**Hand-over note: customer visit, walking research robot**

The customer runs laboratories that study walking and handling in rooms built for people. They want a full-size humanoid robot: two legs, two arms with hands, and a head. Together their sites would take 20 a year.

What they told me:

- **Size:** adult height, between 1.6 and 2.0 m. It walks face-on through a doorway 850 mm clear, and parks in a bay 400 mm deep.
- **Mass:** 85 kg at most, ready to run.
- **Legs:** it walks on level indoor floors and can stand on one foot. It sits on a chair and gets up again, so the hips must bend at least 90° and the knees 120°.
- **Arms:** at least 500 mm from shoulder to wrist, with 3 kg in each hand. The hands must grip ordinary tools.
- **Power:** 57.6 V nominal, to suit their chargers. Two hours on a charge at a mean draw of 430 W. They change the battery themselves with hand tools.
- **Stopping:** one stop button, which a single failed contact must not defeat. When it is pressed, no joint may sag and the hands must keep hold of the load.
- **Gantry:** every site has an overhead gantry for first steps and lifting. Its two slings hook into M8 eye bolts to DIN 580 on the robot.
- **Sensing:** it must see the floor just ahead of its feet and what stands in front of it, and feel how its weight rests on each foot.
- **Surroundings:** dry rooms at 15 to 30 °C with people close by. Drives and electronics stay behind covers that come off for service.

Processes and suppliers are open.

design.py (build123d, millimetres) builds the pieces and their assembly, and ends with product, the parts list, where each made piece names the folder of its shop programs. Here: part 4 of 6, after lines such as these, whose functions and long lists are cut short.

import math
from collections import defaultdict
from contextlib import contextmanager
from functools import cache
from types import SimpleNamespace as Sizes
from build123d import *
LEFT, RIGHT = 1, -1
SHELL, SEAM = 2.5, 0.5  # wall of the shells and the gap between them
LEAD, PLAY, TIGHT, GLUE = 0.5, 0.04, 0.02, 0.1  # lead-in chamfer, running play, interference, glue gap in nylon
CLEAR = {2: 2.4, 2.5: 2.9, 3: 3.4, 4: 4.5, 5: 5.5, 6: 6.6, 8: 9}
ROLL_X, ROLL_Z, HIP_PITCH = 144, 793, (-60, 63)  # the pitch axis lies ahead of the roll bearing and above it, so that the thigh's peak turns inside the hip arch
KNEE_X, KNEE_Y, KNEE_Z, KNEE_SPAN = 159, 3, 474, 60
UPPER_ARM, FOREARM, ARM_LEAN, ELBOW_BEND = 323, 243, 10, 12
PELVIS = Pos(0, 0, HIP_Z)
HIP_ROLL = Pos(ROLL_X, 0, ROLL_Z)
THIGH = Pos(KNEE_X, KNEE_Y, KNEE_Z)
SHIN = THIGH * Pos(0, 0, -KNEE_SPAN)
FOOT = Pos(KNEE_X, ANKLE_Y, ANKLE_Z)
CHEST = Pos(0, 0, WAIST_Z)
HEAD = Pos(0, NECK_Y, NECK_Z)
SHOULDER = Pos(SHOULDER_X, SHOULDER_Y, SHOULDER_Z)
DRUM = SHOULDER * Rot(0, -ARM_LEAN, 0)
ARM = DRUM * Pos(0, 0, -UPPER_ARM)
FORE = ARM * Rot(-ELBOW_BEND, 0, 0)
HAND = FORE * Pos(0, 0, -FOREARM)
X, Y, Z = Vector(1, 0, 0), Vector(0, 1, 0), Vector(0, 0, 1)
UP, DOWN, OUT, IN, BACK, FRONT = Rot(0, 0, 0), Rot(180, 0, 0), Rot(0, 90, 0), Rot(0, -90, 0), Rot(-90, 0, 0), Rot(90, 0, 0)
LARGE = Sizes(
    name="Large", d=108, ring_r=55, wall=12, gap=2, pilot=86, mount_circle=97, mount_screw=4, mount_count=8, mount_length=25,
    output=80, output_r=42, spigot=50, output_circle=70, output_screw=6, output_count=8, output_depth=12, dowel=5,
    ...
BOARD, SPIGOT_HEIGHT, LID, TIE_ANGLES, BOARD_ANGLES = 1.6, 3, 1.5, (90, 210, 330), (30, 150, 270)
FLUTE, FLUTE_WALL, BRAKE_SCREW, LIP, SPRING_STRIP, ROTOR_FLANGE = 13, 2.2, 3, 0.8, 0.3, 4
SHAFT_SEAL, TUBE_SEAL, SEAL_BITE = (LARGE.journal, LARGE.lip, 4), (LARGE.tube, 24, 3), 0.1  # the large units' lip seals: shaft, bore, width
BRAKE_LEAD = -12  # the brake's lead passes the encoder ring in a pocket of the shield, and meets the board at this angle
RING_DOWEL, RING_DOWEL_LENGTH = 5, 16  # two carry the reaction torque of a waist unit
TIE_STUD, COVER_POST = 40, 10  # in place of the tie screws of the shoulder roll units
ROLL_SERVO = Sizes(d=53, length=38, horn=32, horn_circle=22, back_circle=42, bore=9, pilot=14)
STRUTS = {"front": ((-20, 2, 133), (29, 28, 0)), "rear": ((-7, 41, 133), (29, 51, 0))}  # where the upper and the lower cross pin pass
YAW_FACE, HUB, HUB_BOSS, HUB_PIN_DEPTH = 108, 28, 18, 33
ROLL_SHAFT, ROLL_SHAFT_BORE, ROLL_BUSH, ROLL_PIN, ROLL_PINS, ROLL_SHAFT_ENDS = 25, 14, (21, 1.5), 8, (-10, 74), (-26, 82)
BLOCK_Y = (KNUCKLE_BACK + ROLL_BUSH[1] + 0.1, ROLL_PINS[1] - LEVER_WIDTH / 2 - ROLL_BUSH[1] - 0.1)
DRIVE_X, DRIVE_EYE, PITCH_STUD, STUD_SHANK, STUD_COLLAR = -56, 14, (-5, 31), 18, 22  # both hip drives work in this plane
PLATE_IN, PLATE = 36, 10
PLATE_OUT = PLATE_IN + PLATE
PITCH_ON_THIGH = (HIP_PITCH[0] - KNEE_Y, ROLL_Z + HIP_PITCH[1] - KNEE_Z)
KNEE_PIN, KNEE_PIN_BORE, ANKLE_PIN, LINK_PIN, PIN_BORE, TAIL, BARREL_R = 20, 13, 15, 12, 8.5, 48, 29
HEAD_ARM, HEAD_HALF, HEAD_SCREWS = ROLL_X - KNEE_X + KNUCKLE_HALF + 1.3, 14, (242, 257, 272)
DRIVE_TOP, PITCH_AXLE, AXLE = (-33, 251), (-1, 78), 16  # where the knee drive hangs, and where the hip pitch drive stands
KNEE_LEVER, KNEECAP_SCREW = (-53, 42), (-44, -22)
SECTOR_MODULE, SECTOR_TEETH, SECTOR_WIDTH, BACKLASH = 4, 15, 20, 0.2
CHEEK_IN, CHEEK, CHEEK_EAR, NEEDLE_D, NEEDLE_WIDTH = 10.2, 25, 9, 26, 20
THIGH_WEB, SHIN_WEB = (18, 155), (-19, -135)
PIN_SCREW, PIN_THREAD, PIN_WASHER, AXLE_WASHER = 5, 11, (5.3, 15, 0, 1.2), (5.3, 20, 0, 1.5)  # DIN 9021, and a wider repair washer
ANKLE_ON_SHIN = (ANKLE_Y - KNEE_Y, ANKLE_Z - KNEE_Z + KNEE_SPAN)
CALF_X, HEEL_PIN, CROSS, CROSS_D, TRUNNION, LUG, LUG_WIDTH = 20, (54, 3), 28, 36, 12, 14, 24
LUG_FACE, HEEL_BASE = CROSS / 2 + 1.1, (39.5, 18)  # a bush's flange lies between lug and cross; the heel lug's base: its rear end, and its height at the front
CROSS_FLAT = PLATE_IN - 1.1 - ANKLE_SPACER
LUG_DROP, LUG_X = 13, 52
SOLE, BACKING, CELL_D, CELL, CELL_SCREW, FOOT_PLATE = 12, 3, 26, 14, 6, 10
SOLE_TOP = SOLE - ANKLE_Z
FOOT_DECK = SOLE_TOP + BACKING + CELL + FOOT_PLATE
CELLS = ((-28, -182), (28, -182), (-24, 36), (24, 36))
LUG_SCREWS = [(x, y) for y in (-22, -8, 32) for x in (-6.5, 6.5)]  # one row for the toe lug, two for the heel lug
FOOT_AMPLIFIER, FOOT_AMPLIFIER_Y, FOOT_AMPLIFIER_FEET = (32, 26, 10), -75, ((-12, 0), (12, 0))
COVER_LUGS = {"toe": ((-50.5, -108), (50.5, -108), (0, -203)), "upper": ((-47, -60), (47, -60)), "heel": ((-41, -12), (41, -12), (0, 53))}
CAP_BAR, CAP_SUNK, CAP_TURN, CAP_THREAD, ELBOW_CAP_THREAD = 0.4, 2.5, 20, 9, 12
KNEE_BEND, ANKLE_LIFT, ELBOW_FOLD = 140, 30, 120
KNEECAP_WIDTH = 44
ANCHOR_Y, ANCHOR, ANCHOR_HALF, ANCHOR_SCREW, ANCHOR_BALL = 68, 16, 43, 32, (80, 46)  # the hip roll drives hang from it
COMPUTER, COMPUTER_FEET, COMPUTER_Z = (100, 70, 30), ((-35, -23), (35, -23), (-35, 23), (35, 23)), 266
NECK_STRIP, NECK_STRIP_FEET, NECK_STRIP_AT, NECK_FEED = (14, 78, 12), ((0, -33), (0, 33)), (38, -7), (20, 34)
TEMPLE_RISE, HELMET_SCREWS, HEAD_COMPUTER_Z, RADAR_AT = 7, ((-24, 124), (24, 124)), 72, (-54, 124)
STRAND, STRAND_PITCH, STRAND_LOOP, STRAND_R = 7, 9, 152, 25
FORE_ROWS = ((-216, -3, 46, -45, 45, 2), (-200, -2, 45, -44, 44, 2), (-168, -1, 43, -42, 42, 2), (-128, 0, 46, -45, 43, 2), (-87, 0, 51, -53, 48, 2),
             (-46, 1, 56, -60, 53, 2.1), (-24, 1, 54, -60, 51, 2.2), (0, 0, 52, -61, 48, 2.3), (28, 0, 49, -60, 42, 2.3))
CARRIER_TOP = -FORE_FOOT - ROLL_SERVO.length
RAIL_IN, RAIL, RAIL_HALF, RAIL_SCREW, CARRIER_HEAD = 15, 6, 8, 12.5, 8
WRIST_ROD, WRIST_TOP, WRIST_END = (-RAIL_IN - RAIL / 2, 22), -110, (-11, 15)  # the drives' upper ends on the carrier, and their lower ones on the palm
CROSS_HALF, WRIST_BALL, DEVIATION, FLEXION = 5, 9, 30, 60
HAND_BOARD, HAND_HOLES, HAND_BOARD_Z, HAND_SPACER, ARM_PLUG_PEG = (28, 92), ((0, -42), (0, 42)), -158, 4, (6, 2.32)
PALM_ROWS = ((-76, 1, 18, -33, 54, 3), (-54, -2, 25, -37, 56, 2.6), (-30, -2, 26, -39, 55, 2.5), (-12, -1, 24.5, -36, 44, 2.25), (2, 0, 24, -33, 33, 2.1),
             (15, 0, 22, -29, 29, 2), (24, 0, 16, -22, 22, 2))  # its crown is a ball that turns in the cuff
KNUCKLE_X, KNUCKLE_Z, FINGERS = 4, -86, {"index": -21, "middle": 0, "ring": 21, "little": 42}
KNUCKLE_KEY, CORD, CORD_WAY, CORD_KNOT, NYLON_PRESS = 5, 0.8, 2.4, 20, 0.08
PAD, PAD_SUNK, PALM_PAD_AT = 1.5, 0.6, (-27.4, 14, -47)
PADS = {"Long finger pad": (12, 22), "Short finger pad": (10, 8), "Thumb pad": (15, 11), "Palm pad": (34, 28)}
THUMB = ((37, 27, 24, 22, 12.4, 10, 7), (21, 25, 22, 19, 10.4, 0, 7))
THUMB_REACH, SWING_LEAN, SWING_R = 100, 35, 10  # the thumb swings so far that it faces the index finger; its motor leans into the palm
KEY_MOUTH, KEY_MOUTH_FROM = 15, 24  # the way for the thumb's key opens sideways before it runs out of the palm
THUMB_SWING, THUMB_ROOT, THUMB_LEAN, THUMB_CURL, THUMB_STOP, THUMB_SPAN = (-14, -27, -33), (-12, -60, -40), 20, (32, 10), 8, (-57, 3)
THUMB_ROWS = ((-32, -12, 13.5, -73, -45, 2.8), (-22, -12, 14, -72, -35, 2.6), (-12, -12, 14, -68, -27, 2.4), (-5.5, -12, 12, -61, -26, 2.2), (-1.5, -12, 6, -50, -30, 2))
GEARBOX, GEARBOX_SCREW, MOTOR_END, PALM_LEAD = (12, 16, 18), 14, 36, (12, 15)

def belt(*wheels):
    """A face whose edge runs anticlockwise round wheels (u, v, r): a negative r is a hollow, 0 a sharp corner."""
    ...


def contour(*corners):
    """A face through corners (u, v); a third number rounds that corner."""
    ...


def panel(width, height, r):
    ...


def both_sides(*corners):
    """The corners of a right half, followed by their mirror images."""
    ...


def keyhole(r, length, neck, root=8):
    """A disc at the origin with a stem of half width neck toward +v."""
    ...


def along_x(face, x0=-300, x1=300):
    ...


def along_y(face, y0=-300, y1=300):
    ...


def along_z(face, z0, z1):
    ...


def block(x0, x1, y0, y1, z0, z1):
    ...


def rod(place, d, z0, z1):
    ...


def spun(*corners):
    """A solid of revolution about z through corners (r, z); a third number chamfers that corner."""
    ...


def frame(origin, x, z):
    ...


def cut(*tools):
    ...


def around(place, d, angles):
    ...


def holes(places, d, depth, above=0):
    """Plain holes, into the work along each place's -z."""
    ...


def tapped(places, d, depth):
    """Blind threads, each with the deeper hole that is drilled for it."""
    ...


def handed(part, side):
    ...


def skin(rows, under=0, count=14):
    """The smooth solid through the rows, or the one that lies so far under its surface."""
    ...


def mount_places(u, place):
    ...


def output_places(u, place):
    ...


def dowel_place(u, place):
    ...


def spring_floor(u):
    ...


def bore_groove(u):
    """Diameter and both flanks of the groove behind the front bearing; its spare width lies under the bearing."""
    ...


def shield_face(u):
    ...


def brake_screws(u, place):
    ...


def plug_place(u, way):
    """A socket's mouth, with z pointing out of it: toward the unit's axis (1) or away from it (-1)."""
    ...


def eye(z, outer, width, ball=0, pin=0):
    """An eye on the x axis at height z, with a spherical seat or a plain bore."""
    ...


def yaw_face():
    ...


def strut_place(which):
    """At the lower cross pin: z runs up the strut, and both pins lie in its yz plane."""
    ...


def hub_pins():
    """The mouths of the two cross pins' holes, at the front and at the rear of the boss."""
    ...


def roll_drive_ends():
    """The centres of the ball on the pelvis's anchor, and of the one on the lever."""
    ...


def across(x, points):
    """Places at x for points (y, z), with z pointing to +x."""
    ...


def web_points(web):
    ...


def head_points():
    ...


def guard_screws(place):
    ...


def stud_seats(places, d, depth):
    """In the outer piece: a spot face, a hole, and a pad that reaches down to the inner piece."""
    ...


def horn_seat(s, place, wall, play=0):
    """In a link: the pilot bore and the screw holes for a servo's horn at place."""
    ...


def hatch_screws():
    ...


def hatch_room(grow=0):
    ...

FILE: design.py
@cache
def make_fore_hatch(side=LEFT):
    """The forearm servo turns the hand board or the wrist drives to it."""
    if side == RIGHT:
        return handed(make_fore_hatch(LEFT), side)
    with BuildPart() as cover:
        add((skin(FORE_ROWS) - skin(FORE_ROWS, SHELL)) & hatch_room())
        stud_seats(hatch_screws(), 2.9, SHELL + 1.2)
    return cover.part


def rod_pins(x, y, z):
    """Where the ends of the two wrist drives are fixed, from the front and from behind."""
    return [Pos(x, -y, z) * FRONT, Pos(x, y, z) * BACK]


def hand_board_place():
    return frame((RAIL_IN + RAIL + HAND_SPACER, 0, HAND_BOARD_Z), Y, X)


def rail_points():
    return [(way * RAIL_SCREW, CARRIER_TOP - CARRIER_HEAD / 2) for way in (-1, 1)]


def make_carrier_head():
    """It turns with the forearm servo, and carries the two rails."""
    with BuildPart() as head:
        with BuildSketch(Plane.XY.offset(CARRIER_TOP)):
            RectangleRounded(2 * RAIL_IN, 2 * WRIST_ROD[1] - WRIST_BALL + 1, 1)
        extrude(amount=-CARRIER_HEAD)
        horn_seat(ROLL_SERVO, Pos(0, 0, CARRIER_TOP) * DOWN, CARRIER_HEAD)
        tapped([place for places in outside(UP, rail_points(), RAIL_IN) for place in places], 4, 7.5)
    return head.part


def make_carrier_rail():
    """Its end is the tab that shows at the wrist. The inner rail carries the wrist drives, the outer one the hand board."""
    seat = WRIST_ROD[1] - WRIST_BALL / 2
    edge = ((RAIL_HALF + 6, WRIST_TOP - 14, -6), (seat, WRIST_TOP - 5, 0), (seat, CARRIER_TOP, 0))
    with BuildPart() as rail:
        with BuildSketch(Plane.YZ):
            add(belt((0, -FOREARM, RAIL_HALF), *both_sides(*edge)))
        extrude(amount=RAIL / 2, both=True)
        holes(across(RAIL / 2, [(0, -FOREARM)]), 7, RAIL)
        holes(across(RAIL / 2, rail_points()), CLEAR[4], RAIL)
        holes(across(RAIL / 2, [(y, HAND_BOARD_Z + z) for y, z in HAND_HOLES]), 2, RAIL)
        tapped(rod_pins(0, seat, WRIST_TOP), 3, 8.5)
    return rail.part


def make_wrist_cross():
    with BuildPart() as cross:
        add(along_x(panel(2 * CROSS_HALF - 0.4, 12, 3), 0.2 - RAIL_IN, RAIL_IN - 0.2))
        cut(rod(OUT, 5 - TIGHT, -20, 20), rod(BACK, 4 - TIGHT, -20, 20))
    return cross.part


def wrist_drive_ends(side):
    """On the carrier and on the palm, about the forearm."""
    return Vector(WRIST_ROD[0], side * WRIST_ROD[1], WRIST_TOP), Vector(WRIST_END[0], side * WRIST_END[1], -FOREARM)


def make_wrist_drive():
    with BuildPart() as case:
        add(along_z(panel(14, 14, 4), -92, -14))
        add(block(-1.5, 1.5, -3, 3, -15, -3))
        eye(0, 11, 3, ball=8)
        holes([Pos(0, 0, -92) * DOWN], 4.1, 42)
    return case.part


def make_wrist_rod():
    length = math.dist(*wrist_drive_ends(1))
    with BuildPart() as part:
        add(rod(UP, 4, 12 - length, -72))
        add(block(-1.5, 1.5, -2, 2, 3 - length, 13 - length))
        eye(-length, 11, 3, ball=8)
    return part.part


# ---- Hand

def square_key(grow=0, reach=20):
    half = (KNUCKLE_KEY + grow) / 2
    return block(-reach, reach, -half, half, -half, half)


def gearbox_outline(grow=0):
    wide, deep, high = GEARBOX
    return [along_x(keyhole(deep / 2 + grow, high + grow, deep / 2 + grow), -wide / 2 - grow, wide / 2 + grow), rod(UP, wide + 2 * grow, high, MOTOR_END + grow)]


def make_finger_motor():
    """A worm gearmotor: its hollow output lies along x, the motor above it."""
    with BuildPart() as case:
        add(gearbox_outline())
        cut(rod(OUT, 9.1, -7, 7))
        holes([Pos(0, GEARBOX[1] / 2, GEARBOX_SCREW) * BACK], 2, 5)
    return case.part


def make_finger_hub():
    with BuildPart() as hub:
        add(rod(OUT, 9, -GEARBOX[0] / 2 - 0.1, GEARBOX[0] / 2 + 0.1))
        cut(square_key())
    return hub.part


def make_knuckle_shaft():
    with BuildPart() as shaft:
        add(square_key(reach=9))
    return shaft.part


def cord_ways(length, width, root, tip, slot, tongue, arm):
    """A segment's three ways, each from root to tip: along its back, along its front, and across from back to front."""
    start, end = -root / 2 - 0.8, (tip / 2 + 0.8 if tongue else -tip / 4) - length
    back, front = ((Vector(0, way * arm, start), Vector(0, way * arm, end)) for way in (-1, 1))
    if slot < GEARBOX[0]:
        return back, front, (back[0], front[1])
    nose = (GEARBOX[1] + CORD) / 2 + 0.2
    lean = math.atan2(arm, -end) + math.asin(nose / front[1].length)
    return back, front, (Vector(0, -nose, 0).rotate(Axis.X, math.degrees(lean)), front[1])


def make_pad(width, length):
    with BuildPart() as pad:
        with BuildSketch():
            RectangleRounded(width, length, 2)
        extrude(amount=PAD)
    return pad.part


def pad_place(length, root, tip, along):
    """On the floor of the recess in a segment's gripping face."""
    return Rot(-math.degrees(math.asin((root - tip) / 2 / length)), 0, 0) * Pos(0, root / 2 - PAD_SUNK, -along) * BACK


def palm_pad_place():
    return frame(PALM_PAD_AT, Y, -X)


def pad_recess(name, place):
    wide, long = PADS[name]
    cut(along_z(panel(wide + 0.4, long + 0.4, 2.2), 0, 4).moved(place))


def make_segment(length, width, root, tip, slot, tongue, arm, pad, along, stop=0):
    """A finger's or the thumb's segment: a fork at the root, and a tongue at the tip unless it is the last. stop: how far the next one may bend back."""
    first, shoulder, tip_axis = slot > GEARBOX[0], tip / 2 + 0.8, Pos(0, 0, -length) * OUT
    back, front, cross = cord_ways(length, width, root, tip, slot, tongue, arm)
    with BuildPart() as segment:
        with BuildSketch(Plane.YZ):
            add(belt((0, 0, root / 2), (0, -length, tip / 2)))
        extrude(amount=width / 2, both=True)
        sides = segment.faces().filter_by(Axis.X)
        fillet([edge for face in sides for edge in face.edges()], min(0.22 * width, (width - slot) / 2 - 0.5))
        cut(block(-slot / 2, slot / 2, -20, 20, -root / 2 - 0.8, 20))
        cut(square_key(-NYLON_PRESS) if first else rod(OUT, 2 - NYLON_PRESS, -20, 20))
        pad_recess(pad, pad_place(length, root, tip, along))
        if stop:
            add(block(-tongue / 2, tongue / 2, 1 - tip / 2, -3, -shoulder, 0).moved(Pos(0, 0, -length) * Rot(-stop, 0, 0)))
        if tongue:
            cut(*(block(side * tongue / 2, side * 20, -20, 20, -length - 20, shoulder - length) for side in (-1, 1)))
            cut(rod(tip_axis, 2.2, -20, 20))
            cut(block(-2, 2, -20, 20, -length - 20, shoulder - length) - rod(tip_axis, 2 * arm - CORD - 0.2, -3, 3))
        for start, end in (back, cross) if first else (back, front, cross) if tongue else (back, front):
            way = (end - start).normalized()
            cut(Solid.make_cylinder(CORD_WAY / 2, (end - start).length + (3 if tongue else 12), Plane(start - way * 1.5, z_dir=way)))
    return segment.part


def knuckle_place(y):
    return Pos(KNUCKLE_X, y, KNUCKLE_Z) * Rot(0, 0, 90)


def swing_place():
    return frame(THUMB_SWING, -Z, Y.rotate(Axis.Z, -SWING_LEAN))


def motor_screw(place, out=0):
    return place * Pos(0, GEARBOX[1] / 2 + out, GEARBOX_SCREW) * BACK


def motor_seats(*places, cord=()):
    """Pockets for gearmotors, open toward their outputs, and the counterbored holes for their screws; those in cord get a groove and a nest for a cord's knot."""
    grooves = [place * Pos(0, -(GEARBOX[1] + CORD) / 2, 0) for place in cord]
    pocket = Solid.fuse(*gearbox_outline(0.15)) - rod(motor_screw(UP), 5, 0, 1)
    screw = spun((0, -1), (CLEAR[2] / 2, -1), (CLEAR[2] / 2, 2), (2.2, 2), (2.2, 40), (0, 40))
    return [*((pocket + screw.moved(motor_screw(UP))).moved(place) for place in places),
            *(rod(groove, 1.6, 0, CORD_KNOT) + rod(groove * Pos(0, 0.8, 0), 4, CORD_KNOT - 1, CORD_KNOT + 3) for groove in grooves)]


def wrist_room():
    """What the rails, the cross and the push rods sweep in the palm's crown"""
    (x, y), tilt, reach = WRIST_END, math.tan(math.radians(DEVIATION)), RAIL_IN + RAIL + 2
    near, far, half = y - WRIST_BALL / 2 - 0.25, y + WRIST_BALL / 2 + 0.25, RAIL_HALF + 2.5
    rails = along_y(belt((0, 0, reach), (60, 9, 0), (60, 40, 0), (-60, 40, 0), (-60, 9, 0)), -half, half)
    ears = [along_y(belt((0, 0, 6), (x, 0, 3.5), (0, -8, 6)), *sorted((way * CROSS_HALF, way * half))) for way in (-1, 1)]
    fans = [along_x(contour(*both_sides((half, -3.5), (half + 42 * tilt, 40))), *sorted((way * (RAIL_IN - 1), way * 40))) for way in (-1, 1)]
    rods = [along_y(belt((x, 0, 6.5), (x + 60, 26, 0), (x + 60, 40, 0), (x - 60, 40, 0), (x - 60, 22, 0)), *sorted((way * near, way * far))) for way in (-1, 1)]
    leans = [Solid.make_loft([Wire.make_polygon([(x - wide, way * y, z), (x + wide, way * y, z), (x, way * (far + z * tilt), z)]) for wide, z in ((9, 1), (58, 30))], ruled=True) for way in (-1, 1)]
    return rails.cut(*ears).fuse(*fans, *rods, *leans)


def swing_room():
    """What the thumb's root sweeps at the palm's corner."""
    x, y, z = THUMB_SWING
    return along_z(belt((x, y, SWING_R + SEAM), (x - 40, y + 26, 0), (x - 40, y - 40, 0), (x + 24, y - 40, 0), (x + 8, y - 12, 8)), z - SWING_R, 0)


def thumb_lead():
    """Its way from the thumb's motor to the swing axis, and on to the swing motor."""
    x, y, z = THUMB_SWING
    return (thumb_place() * Pos(0, GEARBOX[0] / 2, 28)).position, Vector(x, y, z + 17), (swing_place() * Pos(-GEARBOX[0] / 2, 0, 24)).position


def channel(start, end, d):
    return Solid.make_cylinder(d / 2, (end - start).length, Plane(start, z_dir=end - start))


@cache
def make_palm(side=LEFT):
    if side == RIGHT:
        return handed(make_palm(LEFT), side)
    (x, y), knuckles, (wide, long) = WRIST_END, [knuckle_place(at) for at in FINGERS.values()], PADS["Palm pad"]
    pins = [rod(BACK, 4.2, -50, 70), *(rod(place, 3 - NYLON_PRESS, 0, 50) for place in rod_pins(x, CROSS_HALF, 0)), square_key(0.6, 60).moved(swing_place() * Pos(60, 0, 0))]
    mouth = square_key(0.6, KEY_MOUTH).moved(swing_place() * Pos(KEY_MOUTH_FROM + KEY_MOUTH, 0, -KNUCKLE_KEY))
    leads = [block(-2, 14, -26, 47, KNUCKLE_Z + 32, KNUCKLE_Z + 44), rod(Pos(*PALM_LEAD), 7, KNUCKLE_Z + 36, 30), rod(swing_place(), 6, MOTOR_END, MOTOR_END + 16), channel(*thumb_lead()[1:], 4)]
    with BuildPart() as palm:
        add([skin(PALM_ROWS), along_z(panel(wide + 3, long + 3, 3.5), -6, PAD_SUNK).moved(palm_pad_place())])
        cut(wrist_room(), swing_room(), along_z(panel(wide + 0.4, long + 0.4, 2.2), 0, 4).moved(palm_pad_place()))
        cut(*motor_seats(*knuckles, swing_place(), cord=knuckles), *pins, mouth, *leads)
    return palm.part


def thumb_place():
    return Pos(*THUMB_ROOT) * Rot(-THUMB_LEAN, 0, 0)


@cache
def make_thumb_base(side=LEFT):
    """It arches out of the palm's crown, and swings on a column that is let into the palm's corner."""
    if side == RIGHT:
        return handed(make_thumb_base(LEFT), side)
    (x, y, z), joint = THUMB_SWING, THUMB[0][2] / 2 + SEAM
    fork = along_z(belt((x, y, GEARBOX[1] / 2 + 0.4), *((*tuple(Vector(x, y) + (Y * 30).rotate(Axis.Z, turn - SWING_LEAN))[:2], GEARBOX[1] / 2 + 0.4) for turn in (0, THUMB_REACH))), z - 6.3, z + 6.3)
    with BuildPart() as base:
        add([skin(THUMB_ROWS, 0, 8), along_z(belt((x, y, SWING_R - 0.5), (THUMB_ROOT[0], -39, 7.5)), z - 9.4, z + 9.4),
             spun((0, 0), (SWING_R, 0), (SWING_R, 18), (SWING_R - 4, 24), (0, 24)).moved(Pos(x, y, z))])
        cut(fork, square_key(-NYLON_PRESS, 12).moved(swing_place()), rod(thumb_place() * OUT, 2 * joint, -20, 20))
        cut(*motor_seats(thumb_place(), cord=[thumb_place()]))
        cut(channel(*thumb_lead()[:2], 3), along_z(contour((x, y - 2), (x + 14, y + 6), (x, y + 14), (x - 14, y + 8)), z + 12, z + 20.5))  # for the motor's lead
    return base.part


# ---- Harness: diameter, frame, sides, then stations (link, point, direction) or a rotary unit's port (joint, which)

def bend(centre, start, way, eighths):
    """Points and directions along a circle, one at each 45 degrees."""
    arm, turns = Vector(start) - Vector(centre), [(math.cos(k * math.pi / 4), math.sin(k * math.pi / 4)) for k in range(eighths + 1)]
    return [(Vector(centre) + arm * c + way * (arm.length * s), way * c - arm.normalized() * s) for c, s in turns]


def neck_strand(side, k):
    """It slides up through the helmet's hem into a loop over the head computer, which gives it 110 of slack."""
    y, top, x = STRAND_PITCH * k - 10, 4 + 10 * k, 2.5 + side * 7.5
    loop = bend((x + side * STRAND_R, top, STRAND_LOOP), (x + 2 * side * STRAND_R, top, STRAND_LOOP), Z, 4)
    return (STRAND, HEAD, ONCE, ("chest", (side * NECK_STRIP_AT[0], y - k, -119), Z), ("chest", (side * 46, y - k / 2, -71), (3 * side, k / 2, 20)), ("head", (side * 58, y + 2 * k + 2, 11), (side * 2, k / 2, 20)),
            *(("head", *station) for station in loop), ("head", (x, top, HEAD_COMPUTER_Z + COMPUTER[1] / 2), -Z))


ONCE, BOTH = (LEFT,), (LEFT, RIGHT)
HARNESS = {
    "battery to contactor": (6, CHEST, BOTH, ("chest", (86, 58, 200), (0, 1, 0)), ("chest", (82, 89, 218), (-7, 10, 15)), ("chest", (47, 94, 244), (-1, 0, 0))),
    "contactor to power board": (6, CHEST, BOTH, ("chest", (36, 99, 232), (0, 0, -1)), ("chest", (36, 91, 214), (0, -15, -14)),
        ("chest", (36, 75.6, 208), (0, -1, 0))),
    "precharge": (2.5, CHEST, ONCE, ("chest", (86, 58, 182), (0, 1, 0)), ("chest", (82, 92, 181), (-12, 16, -1)), ("chest", (55, 103, 179), (-19, -5, -1)),
        ("chest", (40, 84, 178), (0, -1, 0))),
    "contactor coil": (2.5, CHEST, BOTH, ("chest", (20, 79, 232), (0, 0, -1)), ("chest", (20, 79, 220), (0, 0, -1))),
    "fan": (2.5, CHEST, BOTH, ("chest", (78, 73, 242), (0, 0, -1)), ("chest", (79, 75, 221), (-4, 3, -19)), ("chest", (65, 78, 208), (-1, 0, 0))),
    "stop button": (3, CHEST, ONCE, ("chest", (0, 84, 296), (0, -1, 0)), ("chest", (-5, 70, 285), (-8, -3, -17)), ("chest", (-7, 81, 253), (2, -1, -20)),
        ("chest", (-7, 79, 220), (0, 0, -1))),
    "braking resistor": (4, CHEST, ONCE, ("chest", (-38, 84, 146), (0, 0, -1)), ("chest", (-36, 80, 133), (3, -13, -15)),
        ("chest", (-34, 70, 127), (1, -20, -4)), ("chest", (-36, 30, 123), (12, -14, -7)), ("chest", (-19, 25, 115), (18, 7, -6)),
        ("chest", (-8, 42, 112), (0, 1, 0))),
    "battery to converter": (4, CHEST, ONCE, ("chest", (66, -42, 221), (0, 0, 1)), ("chest", (67, -59, 240), (2, -20, 2)),
        ("chest", (69, -82, 221), (-4, -3, -19)), ("chest", (45, -74, 200), (-1, 0, 0))),
    "main switch": (3, CHEST, ONCE, ("chest", (40, 90, 104), (0, -1, 0)), ("chest", (53, 70, 109), (17, -6, 8)), ("chest", (81, 83, 136), (7, 2, 18)),
        ("chest", (86, 75, 159), (1, -15, 13)), ("chest", (86, 58, 165), (0, -1, 0))),
    "charging socket": (5, CHEST, ONCE, ("chest", (-40, 90, 104), (0, -1, 0)), ("chest", (-51, 70, 109), (-16, -9, 8)), ("chest", (-82, 79, 137), (-6, 6, 19)),
        ("chest", (-86, 75, 157), (-1, -13, 16)), ("chest", (-86, 58, 165), (0, -1, 0))),
    "converter to computer": (4, CHEST, ONCE, ("chest", (20, -73, 213), (0, 0, 1)), ("chest", (20, -73, 231), (0, 0, 1))),
    "computer to power board": (5, CHEST, ONCE, ("chest", (-50, -78, 262), (-1, 0, 0)), ("chest", (-66, -75, 254), (-11, 6, -16)),
        ("chest", (-66, -58, 231), (10, 15, -9)), ("chest", (-20, -39, 231), (14, 13, 6)), ("chest", (0, 7, 265), (4, 16, 11)),
        ("chest", (6, 55, 298), (3, 20, 1)), ("chest", (10, 81, 283), (1, 12, -16)), ("chest", (8, 87, 257), (-1, 1, -20)),
        ("chest", (7, 82, 220), (0, 0, -1))),
    "power board to shoulder pitch": (5, CHEST, BOTH, ("chest", (52, 82, 220), (0, 0, 1)), ("chest", (58, 90, 261), (-6, -3, 19)),
        ("chest", (41, 83, 278), (-12, -13, 8)), ("shoulder pitch", "outer plug")),
    "arm signals": (2, CHEST, BOTH, ("chest", (65, 78, 170), (1, 0, 0)), ("chest", (77, 84, 187), (1, 6, 19)), ("chest", (56, 87, 218), (-7, 1, 19)),
        ("chest", (54, 92, 262), (-7, -1, 19)), ("chest", (39, 84, 283), (-11, -14, 6)), ("chest", (27.5, 53, 281), (0, -1, 0))),
    "power board to neck strip": (4, CHEST, BOTH, ("chest", (60, 82, 220), (0, 0, 1)), ("chest", (63, 89, 270), (-3, -4, 19)),
        ("chest", (54, 67, 299), (-8, -13, 13)), ("chest", (34, 42, 313), (-10, -11, 13)), ("chest", (17, 35, 340), (-8, -13, 13)),
        ("chest", (16, 16, 346), (9, -18, 1)), ("chest", (31, 6, 346), (1, 0, 0))),
    "neck strip to neck yaw": (3, CHEST, ONCE, ("chest", (-31, -6, 346), (1, 0, 0)), ("chest", (-21.5, -6, 346), (1, 0, 0))),
    "neck yaw to neck pitch": (3.5, CHEST, ONCE, ("chest", (0, -5, 350), (0, 0, 1)), ("chest", (0, -5, 362), (0, 0, 1)), ("neck", (0, -5, 385), (0, 0, 1)),
        ("neck", (0, -20, 418), (0, -12, 17)), ("neck", (0, -35, 448.5), (0, 0, 1))),
    "leg trunk": (9, CHEST, ONCE, ("chest", (0, 82, 140), (0, 0, -1)), ("chest", (0, 96, 77), (0, 3, -20)), ("chest", (0, 94, 22), (0, -10, -17)),
        ("chest", (0, 58, 0), (0, -1, 0)), ("waist", (0, -26, 0), (0, -1, 0)), ("waist", (0, -63, -26), (0, -7, -19)), ("waist", (0, -39, -83), (0, 14, -14)),
        ("waist", (0, 0, -134), (0, 0, -1)), ("pelvis", (0, 0, -220), (0, 0, -1)), ("pelvis", (0, -31, -260), (0, -19, -5)),
        ("pelvis", (0, -79, -238), (0, -9, 18)), ("pelvis", (0, -68, -152), (0, 0, 1)), ("pelvis", (0, -68, -138), (0, 0, 1))),
    "radar": (3, HEAD, ONCE, ("head", (8, -28, 107), (0, 0, 1)), ("head", (8, -46, 124), (0, -1, 0))),
    "head fan": (2.5, HEAD, ONCE, ("head", (6, 81, 126), (0, 0, -1)), ("head", (6, 50, 95), (0, -1, 0))),
    "waist yaw": (5, PELVIS, ONCE, ("pelvis", (32, -82, 131), (0, -1, 0)), ("pelvis", (39, -106, 112), (7, -3, -18)), ("pelvis", (55, -81, 70), (4, 10, -17)),
        ("pelvis", (57, -60, 45), (-6, 15, -11)), ("waist yaw", "outer plug")),
    "waist roll": (5, PELVIS, ONCE, ("pelvis", (-14, -58, 148), (0, 0, 1)), ("pelvis", (-9, -7, 177), (-10, 17, -5)), ("waist", (-70, -6, 181), (-7, -13, 13)),
        ("waist roll", "outer plug")),
    "inertial unit": (3, PELVIS, ONCE, ("pelvis", (14, -62, 148), (0, 0, 1)), ("pelvis", (41, -63, 168), (19, 5, -2)), ("pelvis", (65, -38, 149), (5, 18, -6)),
        ("pelvis", (66, 19, 143), (-4, 20, -1)), ("pelvis", (56, 41, 122), (0, 0, -1)), ("pelvis", (56, 41, 110), (0, 0, -1)),
        ("pelvis", (40, 58, 95), (-16, 11, 4)), ("pelvis", (16, 66, 103), (-1, 0, 0))),
    "floor camera": (3, PELVIS, ONCE, ("pelvis", (0, -122, 147), (0, 1, 0)), ("pelvis", (0, -104, 128), (0, 0, -1))),
    "gateway": (4, PELVIS, ONCE, ("pelvis", (14, -106, 128), (0, 0, 1)), ("pelvis", (14, -99, 141), (0, 16, 12)), ("pelvis", (14, -82, 145), (0, 1, 0))),
    "junction block to hip yaw": (5, PELVIS, BOTH, ("pelvis", (28, -72, 148), (0, 0, 1)), ("pelvis", (48, -77, 183), (15, 4, 12)), ("hip yaw", "outer plug")),
    "hip yaw to hip roll": (5, PELVIS, BOTH, ("hip yaw", "inner plug"), ("pelvis", (141, 27, 200), (3, 19, -5)), ("pelvis", (138, 75, 152), (-4, 8, -18)),
        ("hip roll drive", (103, 89, 115), (-1, 0, 0))),
    "junction block to hip pitch": (7, PELVIS, BOTH, ("pelvis", (38, -66, 143), (1, 0, 0)), ("pelvis", (75, -79, 136), (13, -10, -12)),
        ("pelvis", (74, -98, 94), (-13, -4, -15)), ("pelvis", (50, -92, 74), (-10, 11, -14)), ("hip roll link", (57, -38, 0), (13, -4, -15)),
        ("thigh", (84, -49, -65), (6, -1, -19)), ("hip pitch drive", (88, -24, -146), (0, 0, -1))),
    "hip pitch to knee": (6, PELVIS, BOTH, ("hip pitch drive", (86, -26.5, -223), (0, -1, 0)), ("thigh", (89, -60, -212), (6, -15, 12)),
        ("thigh", (109, -72, -187), (15, 3, 13)), ("knee drive", (137, -55, -175), (6, 5, 0))),
    "junction block to calf": (7, PELVIS, BOTH, ("pelvis", (38, -75, 131), (1, 0, 0)), ("pelvis", (74, -93, 121), (10, -10, -14)),
        ("pelvis", (74, -106, 93), (-10, -2, -17)), ("pelvis", (40, -102, 65), (-10, 8, -15)), ("hip roll link", (43, -50, 0), (17, 3, -10)),
        ("thigh", (81, -57, -68), (-9, 2, -18)), ("thigh", (62, -8, -120), (-1, 14, -14)), ("thigh", (84, 38, -195), (10, 3, -17)),
        ("thigh", (123, 39, -280), (2, 0, -20)), ("knee link", (129.5, 36, -391), (0, 0, -1)), ("shin", (126, 45, -535), (2, 4, -20)),
        ("inner calf drive", (132, 48, -582), (0, -8, -18))),
    "calf to calf": (4, SHIN, BOTH, ("outer calf drive", (20, 32.5, -107.5), (0, 5, 1)), ("shin", (0, 52, -103), (-1, 0, 0)),
        ("inner calf drive", (-20, 32.5, -107.5), (0, -5, -1))),
    "calf to load cell amplifier": (3.5, FOOT, BOTH, ("outer calf drive", (20, 21, 80.5), (0, 1, -5)), ("shin", (20, 5, 50), (0, -19, -7)),
        ("shin", (20, -39, 18), (0, -4, -19)), ("foot", (15, -32, -34), (-3, -5, -19)), ("foot", (10, -62, -53), (0, -1, 0))),
    "outer toe cell": (2, FOOT, BOTH, ("foot", (6, -88, -53), (0, -1, 0)), ("foot", (8, -118, -63), (2, -18, -9)), ("foot", (20, -172, -76), (3, -4, 0))),
    "outer heel cell": (2, FOOT, BOTH, ("foot", (11, -88, -53), (0, -1, 0)), ("foot", (11, -106, -65), (0, 0, -1)), ("foot", (11, -88, -77), (0, 1, 0)),
        ("foot", (17, 25, -76), (1, 3, 0))),
    "inner toe cell": (2, FOOT, BOTH, ("foot", (-6, -88, -53), (0, -1, 0)), ("foot", (-8, -118, -63), (-2, -18, -9)), ("foot", (-20, -172, -76), (-3, -4, 0))),
    "inner heel cell": (2, FOOT, BOTH, ("foot", (-11, -88, -53), (0, -1, 0)), ("foot", (-11, -106, -65), (0, 0, -1)), ("foot", (-11, -88, -77), (0, 1, 0)),
        ("foot", (-17, 25, -76), (-1, 3, 0))),
    "shoulder pitch to shoulder roll": (5, SHOULDER, BOTH, ("shoulder pitch", "tube"), ("shoulder", (-98, 15, -1), (6, 19, 0)),
        ("shoulder", (-78, 41, -1), (7, 18, 3)), ("shoulder", (-74, 59, -1), (9, 18, -1)), ("shoulder", (-53, 71, 1), (20, 0, 3)),
        ("shoulder", (-35, 74, 2), (19, 4, 5)), ("shoulder", (-13, 72, 0), (17, -10, 0)), ("shoulder roll", "tube")),
    "shoulder roll to arm yaw": (4, DRUM, BOTH, ("shoulder roll", "outer plug"), ("drum", (-73, -29, -3), (-8, 17, -5)),
        ("drum", (-37, -21, -62), (12, -16, -2)), ("drum", (-20, -30, -56), (18, 2, 8)), ("drum", (-3, -11, -53), (5, 18, -8)), ("arm yaw", "tube")),
    "arm yaw to elbow": (3.5, ARM, BOTH, ("arm yaw", "outer plug"), ("upper arm", (-46, -27, 173), (-6, -4, -19)), ("upper arm", (-40, -15, 141), (4, 11, -16)),
        ("elbow drive", (-19, -4, 126), (1, 0, 0))),
    "elbow to forearm servo": (3.5, FORE, BOTH, ("elbow drive", (-19, -27, 86), (-1, 0, 0)), ("upper arm", (-39, -14, 79), (-5, 16, -11)),
        ("upper arm", (-36, -3, 48), (1, -5, -19)), ("forearm", (-32, -23, 6), (4, -2, -19)), ("forearm", (-18, -14, -19), (15, 8, -11)),
        ("forearm", (0, 0, -48), (0, 0, -1)), ("forearm", (0, 0, -70), (0, 0, -1))),
    # Both arms have the same hand board, so its plugs face the rear on the left and the front on the right
    **{f"forearm servo to hand board {side}": (3.5, FORE, (side,), ("forearm", (0, 0, -70), (0, 0, -1)), ("carrier", (0, 0, -100), (0, 0, -1)),
        ("carrier", (5, side * 10, -116), (12, side * 13, -9)), ("carrier", (24, side * 18, -126), (14, -side * 2, -14)),
        ("carrier", (30, side * 8, -141), (0, -side * 2, -3))) for side in BOTH},
    "front wrist drive": (3, FORE, BOTH, ("carrier", (29, -14, -172), (0, -1, 0)), ("carrier", (21, -29, -171), (-17, -9, 3)),
        ("front wrist drive", (-11, -22, -168), (-1, 0, 0))),

    "rear wrist drive": (3, FORE, BOTH, ("carrier", (29, 14, -172), (0, 1, 0)), ("carrier", (18, 30, -173), (-18, 7, 6)),
        ("rear wrist drive", (-11, 22, -168), (-1, 0, 0))),
    "hand board to left palm": (3, HAND, (LEFT,), ("carrier", (29, 12, 48), (0, 1, 0)), ("carrier", (19, 25, 48), (-20, 4, -2)),
        ("carrier", (4, 20, 40), (-7, -13, -13)), *(("hand", (*PALM_LEAD, z), -Z) for z in (4, -50))),
    "hand board to right palm": (3, HAND, (RIGHT,), ("carrier", (29, -12, 48), (0, -1, 0)), ("carrier", (16, -26, 48), (-20, -2, 4)),
        ("carrier", (-4, -10, 45), (-5, 19, 0)), ("carrier", (0, 7, 39), (7, 10, -16)), *(("hand", (*PALM_LEAD, z), -Z) for z in (8, -50))),
    "little finger": (1, HAND, BOTH, ("hand", (4, 23, -50), (0, 0, 1)), ("hand", (4, 32, -43), (0, 20, 0)), ("hand", (4, 42, -50), (0, 0, -1))),
    "middle finger": (1, HAND, BOTH, ("hand", (4, 14, -50), (0, 0, 1)), ("hand", (4, 8, -43), (0, -20, 0)), ("hand", (4, 2, -50), (0, 0, -1))),
    "index finger": (1, HAND, BOTH, ("hand", (4, -2, -50), (0, 0, 1)), ("hand", (4, -11, -43), (0, -20, 0)), ("hand", (4, -21, -50), (0, 0, -1))),
    "thumb swing": (1, HAND, BOTH, ("hand", (7, 18, -50), (0, 0, 1)), ("hand", (10, 14, -39), (2, -5, 19)), ("hand", (11, 8, -32), (-9, -18, 3)),
        ("hand", (6.5, 2.5, -33), (-7, -10, 0))),
    "thumb": (1.5, HAND, BOTH, ("thumb base", (-12, -45, -16), (-2, 20, 0)), ("thumb base", (-13, -27, -17), (5, 19, -4)),
        ("hand", (-7, -16, -21), (10, 15, -8)), ("hand", (0, -7, -27), (10, 15, -8))),
    **{f"neck strand {side} {k}": neck_strand(side, k) for side in BOTH for k in range(-2, 3)},
}


# ---- The build sheet: where each copy sits, on which link, and when it goes in

TRUNK = ("pelvis", "waist", "chest", "neck", "head")


class Sheet:
    """Places are given for the left side; with side = RIGHT they are entered mirrored."""

    def __init__(self):
        self.places, self.bodies, self.side = defaultdict(list), defaultdict(list, pelvis=[]), LEFT
        self.ports = {}
        self.steps, self.joins, self.joints, self.loops, self.couples, self.drives, self.cables, self.tools = ([] for _ in range(8))

    def sided(self, name, side=LEFT):
        return f"{'Left' if self.side * side == LEFT else 'Right'} {name}"

    def link(self, name):
        return name if name.split()[0] in TRUNK else self.sided(name).lower()

    def point(self, place, at=(0, 0, 0)):
        x, y, z = (place * Pos(at)).position
        return [round(self.side * x, 3), round(y, 3), round(z, 3)]

    def way(self, place, way):
        x, y, z = (place * Pos(way)).position - place.position
        return [round(self.side * x, 6), round(y, 6), round(z, 6)]

    def axis(self, place, way):
        return [self.side * v for v in self.way(place, way)]

    def copy(self, piece, link, place):
        self.places[piece].append(frame(self.point(place), self.axis(place, X), self.way(place, Z)))
        self.bodies[self.link(link)].append(name := f"{piece}-{len(self.places[piece])}")
        return name

    def step(self, names, place, way=Z, travel=120, then=None):
        """then: a second straight move, on the way out."""
        move = {"path": [self.way(place, way * travel), self.way(place, then)]} if then else {"from": self.way(place, way), "travel": travel}
        self.steps.append({"put": list(names), **(move if self.steps else {})})

    def put(self, piece, link, place, way=Z, travel=120, then=None, **joins):
        """One copy, which comes from way in its own frame; press=, glue= and so on name what it is joined to."""
        self.step([name := self.copy(piece, link, place)], place, way, travel, then)
        for how, others in joins.items():
            self.joins += [[name, other, how] for other in ([others] if isinstance(others, str) else others)]
        return name

    def screws(self, kind, d, length, link, places, travel=None):
        piece = f"{kind} screw {'' if kind == 'Tapping' else 'M'}{d}x{length}"
        self.step(names := [self.copy(piece, link, place) for place in places], places[0], Z, travel or length + 3)
        return names

    def bought(self, parts, place, way=Z, travel=120, then=None):
        """The parts (piece, link, and a place if it has its own) of one bought unit, in one step."""
        self.step(names := [self.copy(piece, link, own[0] if own else place) for piece, link, *own in parts], place, way, travel, then)
        return names

    @contextmanager
    def group(self, name, place, way=Z, travel=120, then=None):
        outer, self.steps = self.steps, []
        yield
        outer.append({"group": self.link(name), "steps": self.steps})
        self.steps, first = outer, len(outer) == 1
        self.step(["@" + self.link(name)], place, way, travel, then)

    def joint(self, name, on, moves, place, axis=Z, span=None, kind="hinge"):
        self.joints.append({"name": self.link(name), "type": kind, "on": self.link(on), "moves": self.link(moves), "at": self.point(place),
                            "axis": (self.way if kind == "slide" else self.axis)(place, axis), **({"range": list(span)} if span else {})})

    def loop(self, a, b, place, axis=X, **more):
        self.loops.append({"between": [self.link(a), self.link(b)], "at": self.point(place), "axis": self.axis(place, axis), **more})

    def drive(self, joint, by, rated, peak, speed, brake=True, partner=None):
        self.drives.append({"joint": self.link(joint), "by": list(by), "rated": rated, "peak": peak, "speed": speed, "brake": brake,
                            **({"with": self.link(partner)} if partner else {})})

    def couple(self, follows, drive, **how):
        self.couples.append({"follows": self.link(follows), "drive": self.link(drive), **how})

    def cable(self, d, *stations, finish="black rubber"):
        """stations: (link, place, point, direction)."""
        self.cables.append({"d": d, "finish": finish,
                            "through": [[self.link(link), self.point(place, at), self.way(place, Vector(way).normalized())] for link, place, at, way in stations]})


def fit_unit(s, u, joint, carrier, driven, base, seat, rating, travel=120, then=None, posts=False, dowelled=False):
    """Builds a rotary unit aside, puts it into the carrier's ring from behind and screws it down. posts: it also carries a cover; dowelled: two dowels stand in its gear ring."""
    rotor, size, at = f"{joint} rotor", u.name, lambda z: base * Pos(0, 0, -z)
    ties = [p * DOWN for p in around(at(u.length), u.mount_circle, TIE_ANGLES)]
    bearing = [(f"Bearing {u.bearing} inner ring", rotor), (f"Bearing {u.bearing} outer ring", carrier)]
    with s.group(f"{joint} unit", base, -Z, travel, then):
        housing = s.put(f"{size} housing", carrier, base)
        stator = s.put(f"{size} stator", carrier, base, -Z, glue=housing)
        locating, _ = s.bought(bearing, at(u.front_bearing + u.width), -Z)
        s.put(f"{size} bore snap ring", carrier, at(-bore_groove(u)[1]), -Z, snap=housing)
        with s.group(rotor, base, -Z):
            shaft = s.put(f"{size} rotor shaft", rotor, base)
            magnets = s.put(f"{size} rotor", rotor, base, -Z, glue=shaft)
            floating, _ = s.bought(bearing, at(u.rear_bearing + u.width), -Z)  # its outer ring slides in the shield, against the wave spring
        s.joins += [[inner, shaft, "press"] for inner in (locating, floating)]
        s.put(f"{size} shaft snap ring", rotor, at(u.front_bearing), snap=shaft)
        if u is LARGE:
            s.put("Shaft seal", carrier, at(u.register_end + 0.2 + SHAFT_SEAL[2]), press=housing)
        with s.group(f"{joint} shield", base, -Z):
            s.put(f"{size} shield", carrier, base)
            s.put(f"{size} wave spring", carrier, at(spring_floor(u)))
            s.bought([(f"{size} brake", carrier), (f"{size} brake disc", rotor)], base, -Z)
            s.screws("Countersunk", BRAKE_SCREW, 6, carrier, brake_screws(u, at(-shield_face(u))))
        s.put(f"{size} rotor encoder ring", rotor, base, -Z, press=shaft)
        hub = s.put(f"{size} gear input", rotor, base, press=shaft)
        if u is LARGE:
            s.put("Tube seal", rotor, at(u.wave_from), press=hub)
        ring, output = s.bought([(f"{size} gear ring", carrier), (f"{size} gear output", driven, seat)], base)
        for place in around(at(u.gap + u.wall + RING_DOWEL_LENGTH / 2), u.mount_circle, (135, 315)) if dowelled else []:
            s.put("Ring dowel", carrier, place, Z, 2 * RING_DOWEL_LENGTH, press=ring)
        tube = s.put(f"{size} cable tube", driven, seat, press=output)
        s.put(f"Dowel {u.dowel}x{2 * u.dowel}", driven, dowel_place(u, seat) * Pos(0, 0, -u.dowel), press=output)
        s.put(f"{size} output encoder ring", driven, seat, -Z, glue=tube)
        s.put(f"{size} driver board", carrier, at(u.board_at) * DOWN)
        s.screws("Cap", u.board_screw, 6, carrier, [p * DOWN for p in around(at(u.board_at + BOARD), u.board_circle, BOARD_ANGLES)])
        with s.group(f"{joint} lid", base, -Z):
            lid = s.put(f"{size} lid", carrier, base)
            s.put(f"{size} O-ring", carrier, at(u.lid_at - 0.5))
            socket = s.put(f"{size} bus socket", carrier, base, -Z, glue=lid)
            if u is LARGE:
                s.put("Tube seal", carrier, at(u.length - TUBE_SEAL[2]) * DOWN, press=lid)
        if posts:
            for place in ties:
                s.put("Tie stud", carrier, place * Pos(0, 0, COVER_POST / 2), travel=TIE_STUD + 3)
                s.put("Cover post", carrier, place, travel=COVER_POST)
        else:
            s.screws("Button", u.tie_screw, u.tie_length, carrier, ties)
        for mouth in (Pos(0, 0, SPIGOT_HEIGHT), Pos(0, 0, -u.length) * DOWN):
            s.put(f"{size} grommet", driven, seat * mouth, press=tube)
        for way in (-1, 1):
            s.put(f"{size} bus plug", carrier, base * plug_place(u, way), travel=u.plug[1], press=socket)
    s.screws("Cap", u.mount_screw, u.mount_length, carrier, mount_places(u, at(u.gap + u.mount_screw + 0.5)))
    s.cable(u.lead_hole - 1, *((carrier, base, (0, u.relief_r, -z), -Z) for z in (u.stack_to + u.winding, u.board_at)))
    out = (X * s.side).rotate(Axis.Z, -s.side * BRAKE_LEAD)
    s.cable(1.5, (carrier, base, out * u.brake / 2 - Z * (u.brake_from + u.brake_end) / 2, out - Z), (carrier, base, out * u.relief_r - Z * u.board_at, -Z))
    s.ports[s.link(joint)] = (u, carrier, driven, base)
    s.joint(rotor, carrier, rotor, base)
    s.couple(rotor, joint, ratio=-u.ratio, between=[hub, output], unit=True)
    s.drive(joint, (stator, magnets), *rating)


def port(s, joint, which, d):
    """The first stations of a lead that starts at a unit's outer or inner plug; from the inner one it may go on through the tube."""
    u, carrier, driven, base = s.ports[s.link(joint)]
    plug = (carrier, base * plug_place(u, -1 if which == "outer plug" else 1), (0, 0, u.plug[1]), Z)
    if which != "tube":
        return [plug]
    aside, high, r = (u.cable_bore - d) / 2 - 1.1, u.length + u.socket_axis, 3.35 * d
    turn = [(carrier, base, *station) for station in bend((0, aside - r, r - high), (0, aside - r, -high), Y, 2)]
    return [plug] * (u is LARGE) + turn + [(driven, base, (0, 0, -u.gap), Z)]


def bolt_output(s, u, link, seat, wall=None):
    wall = wall or u.wall
    s.screws("Cap", u.output_screw, u.output_length + wall - u.wall, link, output_places(u, seat * Pos(0, 0, wall - u.output_screw - 0.5)))


def aimed(place, top, end):
    """The frame of a linear drive that hangs from top (y, z) and points at end."""
    return place * Pos(0, *top) * Rot(math.degrees(math.atan2(end[0] - top[0], top[1] - end[1])), 0, 0)


def outside(place, points, x=PLATE_OUT):
    """Places on the inner and on the outer face of a limb, pointing away from it."""
    return [[place * Pos(side * x, y, z) * turn for y, z, *_ in points] for side, turn in ((-1, IN), (1, OUT))]


def fit_caps(s, inner, outer, link, place, x):
    with s.group(f"{link} {inner.lower()}", place, -X):
        s.put(inner, link, place * Rot(CAP_TURN, 0, 0) * Pos(-x, 0, 0) * IN * Rot(0, 0, 90))
        s.put("Cap rod", link, place * Pos(54, 0, 0) * OUT)
    s.put(outer, link, place * Rot(-CAP_TURN, 0, 0) * Pos(x, 0, 0) * OUT * Rot(0, 0, 90))


def fit_foot(s):
    on_plate = lambda points, z: [FOOT * Pos(x, y, z) for x, y in points]
    under = FOOT_DECK - FOOT_PLATE
    s.put("Foot plate", "foot", FOOT * Pos(0, 0, under))
    with s.group("ankle cross", FOOT):
        s.put("Ankle cross", "ankle cross", FOOT * BACK)
        for lug, way, turn in (("Toe lug", -Y, FRONT), ("Heel lug", Y, BACK)):
            with s.group(lug.lower(), FOOT, way):
                holder = s.put(lug, "foot", FOOT)
                s.put("Roll bush", "foot", FOOT * turn * Pos(0, 0, LUG_FACE), -Z, press=holder)
    s.screws("Cap", 5, 20, "foot", [p * DOWN for p in on_plate(LUG_SCREWS, under)])
    s.put("Load cell amplifier", "foot", FOOT * Pos(0, FOOT_AMPLIFIER_Y, FOOT_DECK))
    s.screws("Cap", 3, 16, "foot", [p * DOWN for p in on_plate([(x, FOOT_AMPLIFIER_Y) for x, _ in FOOT_AMPLIFIER_FEET], under)])
    for place in on_plate(CELLS, under - CELL):
        s.put("Load cell", "foot", place, -Z)
    s.screws("Cap", CELL_SCREW, 16, "foot", on_plate(CELLS, FOOT_DECK))
    plate = s.put("Sole plate", "foot", FOOT * Pos(0, 0, SOLE_TOP), -Z)
    s.screws("Button", CELL_SCREW, 8, "foot", [p * DOWN for p in on_plate(CELLS, SOLE_TOP)])
    s.put("Sole", "foot", FOOT, -Z, glue=plate)
    for piece, way, lugs in zip(("Toe cap", "Foot upper", "Heel cap"), (Z, Z.rotate(Axis.X, -15), Y), COVER_LUGS.values()):
        s.put(piece, "foot", FOOT, way)
        s.screws("Tapping", 2.9, 9.5, "foot", [p * DOWN for p in on_plate(lugs, SOLE_TOP)])


def fit_pin_end(s, link, end):
    s.put("Pin washer", link, end, travel=20)
    s.screws("Button", PIN_SCREW, 10, link, [end * Pos(0, 0, PIN_WASHER[3])])


def fit_drive_pin(s, link, place, at):
    s.put("Drive pin", link, place * Pos(0, *at) * OUT)
    for (end,) in outside(place, [at]):
        fit_pin_end(s, link, end)


def fit_leg_frame(s):
    """Shin and thigh without their shells, and the knee and foot with their covers."""
    mid = PLATE_IN + PLATE / 2
    ankle, heel = SHIN * Pos(0, *ANKLE_ON_SHIN), (ANKLE_ON_SHIN[0] + HEEL_PIN[0], ANKLE_ON_SHIN[1] + HEEL_PIN[1])
    plates = {"shin": [s.put("Shin plate", "shin", SHIN * Pos(-mid, 0, 0))]}
    s.put("Leg web", "shin", SHIN * Pos(0, *SHIN_WEB), X)
    plates["shin"].append(s.put("Shin plate", "shin", SHIN * Pos(mid, 0, 0), X))
    for places, plate, (bush,) in zip(outside(SHIN, web_points(SHIN_WEB)), plates["shin"], outside(ankle, [(0, 0)], PLATE_IN)):
        s.screws("Button", 5, 20, "shin", places)
        s.put("Pitch bush", "shin", bush, -Z, 20, press=plate)
    shin_sector = s.put("Shin sector", "shin", SHIN * Rot(0, 180, 0), -Y)
    for name, side, joint, partner, rating in (("inner calf", -1, "ankle roll", "ankle pitch", (40, 70, 420)), ("outer calf", 1, "ankle pitch", "ankle roll", (103, 170, 380))):
        top = aimed(SHIN * Pos(side * CALF_X, 0, 0), (0, -TAIL), heel)
        end = FOOT * Pos(side * CALF_X, *HEEL_PIN)
        case, bar, *_ = s.bought([("Calf drive", f"{name} drive"), ("Calf drive rod", f"{name} rod"), ("Calf drive top ball", "shin", top * OUT),
                                       ("Calf drive heel ball", "foot", end * OUT)], top, Y)
        s.put("Calf spacer", "shin", SHIN * Pos(side * PLATE_IN, 0, -TAIL) * Rot(0, -90 * side, 0), -Y)
        s.joint(f"{name} eye", "shin", f"{name} drive", top, X, kind="ball")
        s.joint(f"{name} stroke", f"{name} drive", f"{name} rod", top, -Z, kind="slide")
        s.loop(f"{name} rod", "foot", end, type="ball")
        s.drive(joint, (case, bar), *rating, partner=partner)
    fit_drive_pin(s, "shin", SHIN, (0, -TAIL))
    with s.group("thigh frame", THIGH):
        plates["thigh"] = [s.put("Inner thigh plate", "thigh", THIGH * Pos(-mid, 0, 0))]
        s.put("Pitch bush", "thigh", THIGH * Pos(-PLATE_IN, *PITCH_ON_THIGH) * IN, -Z, 20, press=plates["thigh"])
        s.put("Leg web", "thigh", THIGH * Pos(0, *THIGH_WEB), X)
        s.put("Knee drive spacer", "thigh", THIGH * Pos(-PLATE_IN, *DRIVE_TOP) * OUT)
        top = aimed(THIGH, DRIVE_TOP, KNEE_LEVER)
        s.drive("knee", s.bought([("Knee drive", "knee drive"), ("Knee drive rod", "knee rod")], top, X), 200, 500, 250)
        with s.group("thigh head", THIGH, X):
            head = s.put("Thigh head", "thigh", THIGH * Pos(0, *PITCH_ON_THIGH) * Rot(0, 0, 90))
            s.put("Pitch bush", "thigh", THIGH * Pos(HEAD_ARM, *PITCH_ON_THIGH) * OUT, -Z, 20, press=head)
        s.put("Knee drive spacer", "thigh", THIGH * Pos(PLATE_IN, *DRIVE_TOP) * IN, -Z)
        plates["thigh"].append(s.put("Outer thigh plate", "thigh", THIGH * Pos(mid, 0, 0), X))
        for d, length, points in ((8, 25, head_points()), (5, 20, web_points(THIGH_WEB))):
            for places in outside(THIGH, points):
                s.screws("Button", d, length, "thigh", places)
        s.put("Thigh axle", "thigh", THIGH * Pos(ROLL_X - KNEE_X + DRIVE_X + DRIVE_EYE / 2, *PITCH_AXLE) * OUT, -Z, 140)
        s.put("Axle washer", "thigh", end := THIGH * Pos(PLATE_OUT, *PITCH_AXLE) * OUT, travel=20)
        s.screws("Button", PIN_SCREW, 10, "thigh", [end * Pos(0, 0, AXLE_WASHER[3])])
        thigh_sector = s.put("Thigh sector", "thigh", THIGH, Y)
        for (place,) in outside(THIGH, [(0, TAIL)], SECTOR_WIDTH / 2):
            s.put("Sector spacer", "thigh", place, Y)
        for at in ((0, TAIL), DRIVE_TOP):
            fit_drive_pin(s, "thigh", THIGH, at)
    cheeks = []
    for side, turn in ((LEFT, OUT), (RIGHT, IN)):
        with s.group(f"knee cheek {side}", THIGH, -Y):
            cheeks.append(s.put(s.sided("knee cheek", side), "knee link", THIGH * Pos(side * CHEEK_IN, 0, 0)))
            for z in (0, -KNEE_SPAN):
                s.put("Needle bearing", "knee link", THIGH * Pos(side * (CHEEK_IN + 2.5), 0, z) * turn, press=cheeks[-1])
    for link, place in (("thigh", THIGH), ("shin", SHIN)):
        s.put("Knee pin", link, place * OUT, press=plates[link])
    s.put("Knee guard", "knee link", THIGH, Y)
    s.screws("Cap", 3, 16, "knee link", guard_screws(THIGH))
    s.put("Dowel 12x36", "knee link", THIGH * Pos(-18, *KNEE_LEVER) * OUT, press=cheeks)
    s.put("Kneecap", "knee link", THIGH, -Y)
    for places in outside(THIGH, [KNEECAP_SCREW], KNEECAP_WIDTH / 2):
        s.screws("Button", 3, 10, "knee link", places)
    with s.group("foot", FOOT, -Z):
        fit_foot(s)
    for (place,) in outside(FOOT, [(0, 0)], CROSS_FLAT):
        s.put("Ankle spacer", "ankle cross", place, -Y, 30)
    s.put("Ankle pin", "ankle cross", ankle * OUT)
    s.screws("Set", 5, 10, "ankle cross", [FOOT * Pos(0, 0, (ANKLE_PIN - PLAY) / 2 + 10)])
    for places in outside(FOOT, [HEEL_PIN], 2 * CALF_X - LUG_WIDTH / 2):
        s.screws("Cap", 8, 25, "foot", places)
    s.joint("knee", "thigh", "knee link", THIGH, X, (0, KNEE_BEND / 2))
    s.joint("lower knee", "knee link", "shin", SHIN, X)
    s.couple("lower knee", "knee", ratio=1, between=[shin_sector, thigh_sector])
    s.joint("knee drive eye", "thigh", "knee drive", top, X)
    s.joint("knee stroke", "knee drive", "knee rod", top, -Z, kind="slide")
    s.loop("knee rod", "knee link", THIGH * Pos(0, *KNEE_LEVER))
    s.joint("ankle pitch", "shin", "ankle cross", FOOT, X, (-ANKLE_LIFT, 45))
    s.joint("ankle roll", "ankle cross", "foot", FOOT, -Y, (-20, 20))


def fit_leg_shell(s, front, rear, link, place, lugs, strap=None, lean=0):
    s.put(front, link, place * Rot(-lean, 0, 0), -Y.rotate(Axis.X, lean), 160)
    for points, side in (([strap] if strap else lugs, 0), (lugs, 1)):
        s.screws("Button", 4, 12, link, outside(place, points, PLATE_OUT + 3)[side])
    s.put(rear, link, place, Y, 200)
    s.screws("Tapping", 2.9, 13, link, [place * Pos(side * LUG_X, split + 3.5, z - LUG_DROP) * BACK for side in ((1,) if strap else (-1, 1)) for _, z, split in lugs])


def fit_hip(s):
    """The rear strut goes into the hub, the block onto it, and the front strut through the block."""
    yaw, at = HIP_ROLL * yaw_face(), lambda y: HIP_ROLL * Pos(0, y, 0)
    fit_unit(s, LARGE, "hip yaw", "pelvis", "hip yaw link", yaw * Rot(0, 0, 45), yaw, (45, 67, 315))
    hub = s.put(s.sided("hip hub"), "hip yaw link", HIP_ROLL, -Z)
    bolt_output(s, LARGE, "hip yaw link", yaw)
    rear = s.put("Rear hip strut", "hip yaw link", HIP_ROLL * strut_place("rear"), -Z, 40, glue=hub)
    with s.group("roll block", HIP_ROLL * strut_place("rear"), -Z, 60):
        holder = s.put(s.sided("roll block"), "hip yaw link", HIP_ROLL, glue=rear)
        for y, turn in zip(BLOCK_Y, (BACK, FRONT)):
            s.put("Hip roll bush", "hip yaw link", at(y) * turn, -Z, 30, press=holder)
    s.put("Front hip strut", "hip yaw link", HIP_ROLL * strut_place("front"), -Z, 190, glue=[hub, holder])
    for place in hub_pins():
        s.put("Dowel 6x32", "hip yaw link", HIP_ROLL * place * Pos(0, 0, 0.5 - HUB_PIN_DEPTH), travel=36, press=hub)
    s.put("Dowel 6x50", "hip yaw link", at(BLOCK_Y[1] - 51) * Pos(STRUTS["rear"][1][0], 0, 0) * BACK, travel=60, press=holder)
    with s.group("hip knuckle", HIP_ROLL, -Y):
        knuckle = s.put("Hip knuckle", "hip roll link", HIP_ROLL)
        s.put("Roll shaft", "hip roll link", HIP_ROLL * BACK, glue=knuckle)
        s.put("Dowel 8x36", "hip roll link", at(ROLL_PINS[0]) * OUT * Pos(0, 0, -18), press=knuckle)
        s.put("Knuckle stud", "hip roll link", HIP_ROLL * Pos(DRIVE_X + DRIVE_EYE / 2, *PITCH_STUD) * OUT, -Z, press=knuckle)
    top, end = roll_drive_ends()
    drive = frame(top, (top - end).cross(X), top - end)
    with s.group("roll lever", HIP_ROLL, Y):
        lever = s.put("Roll lever", "hip roll link", at(ROLL_PINS[1]) * Rot(0, 0, 90))
        case, bar, *_ = s.bought([("Hip roll drive", "hip roll drive", drive), ("Hip roll drive rod", "hip roll rod", drive), ("Hip roll drive ball", "pelvis", Pos(top) * BACK),
                                  ("Hip roll drive stud", "hip roll link", Pos(end))], UP)
    s.put("Dowel 8x36", "hip roll link", at(ROLL_PINS[1]) * Pos(0, 0, -18), -Z, 50, press=lever)
    s.screws("Cap", 8, 30, "pelvis", [Pos(top) * BACK * Pos(0, 0, ANCHOR / 2)])
    s.joint("hip roll drive eye", "pelvis", "hip roll drive", drive, X, kind="ball")
    s.joint("hip roll stroke", "hip roll drive", "hip roll rod", drive, -Z, kind="slide")
    s.loop("hip roll rod", "hip roll link", Pos(end), type="ball")
    s.drive("hip roll", (case, bar), 100, 178, 270, partner="hip yaw")
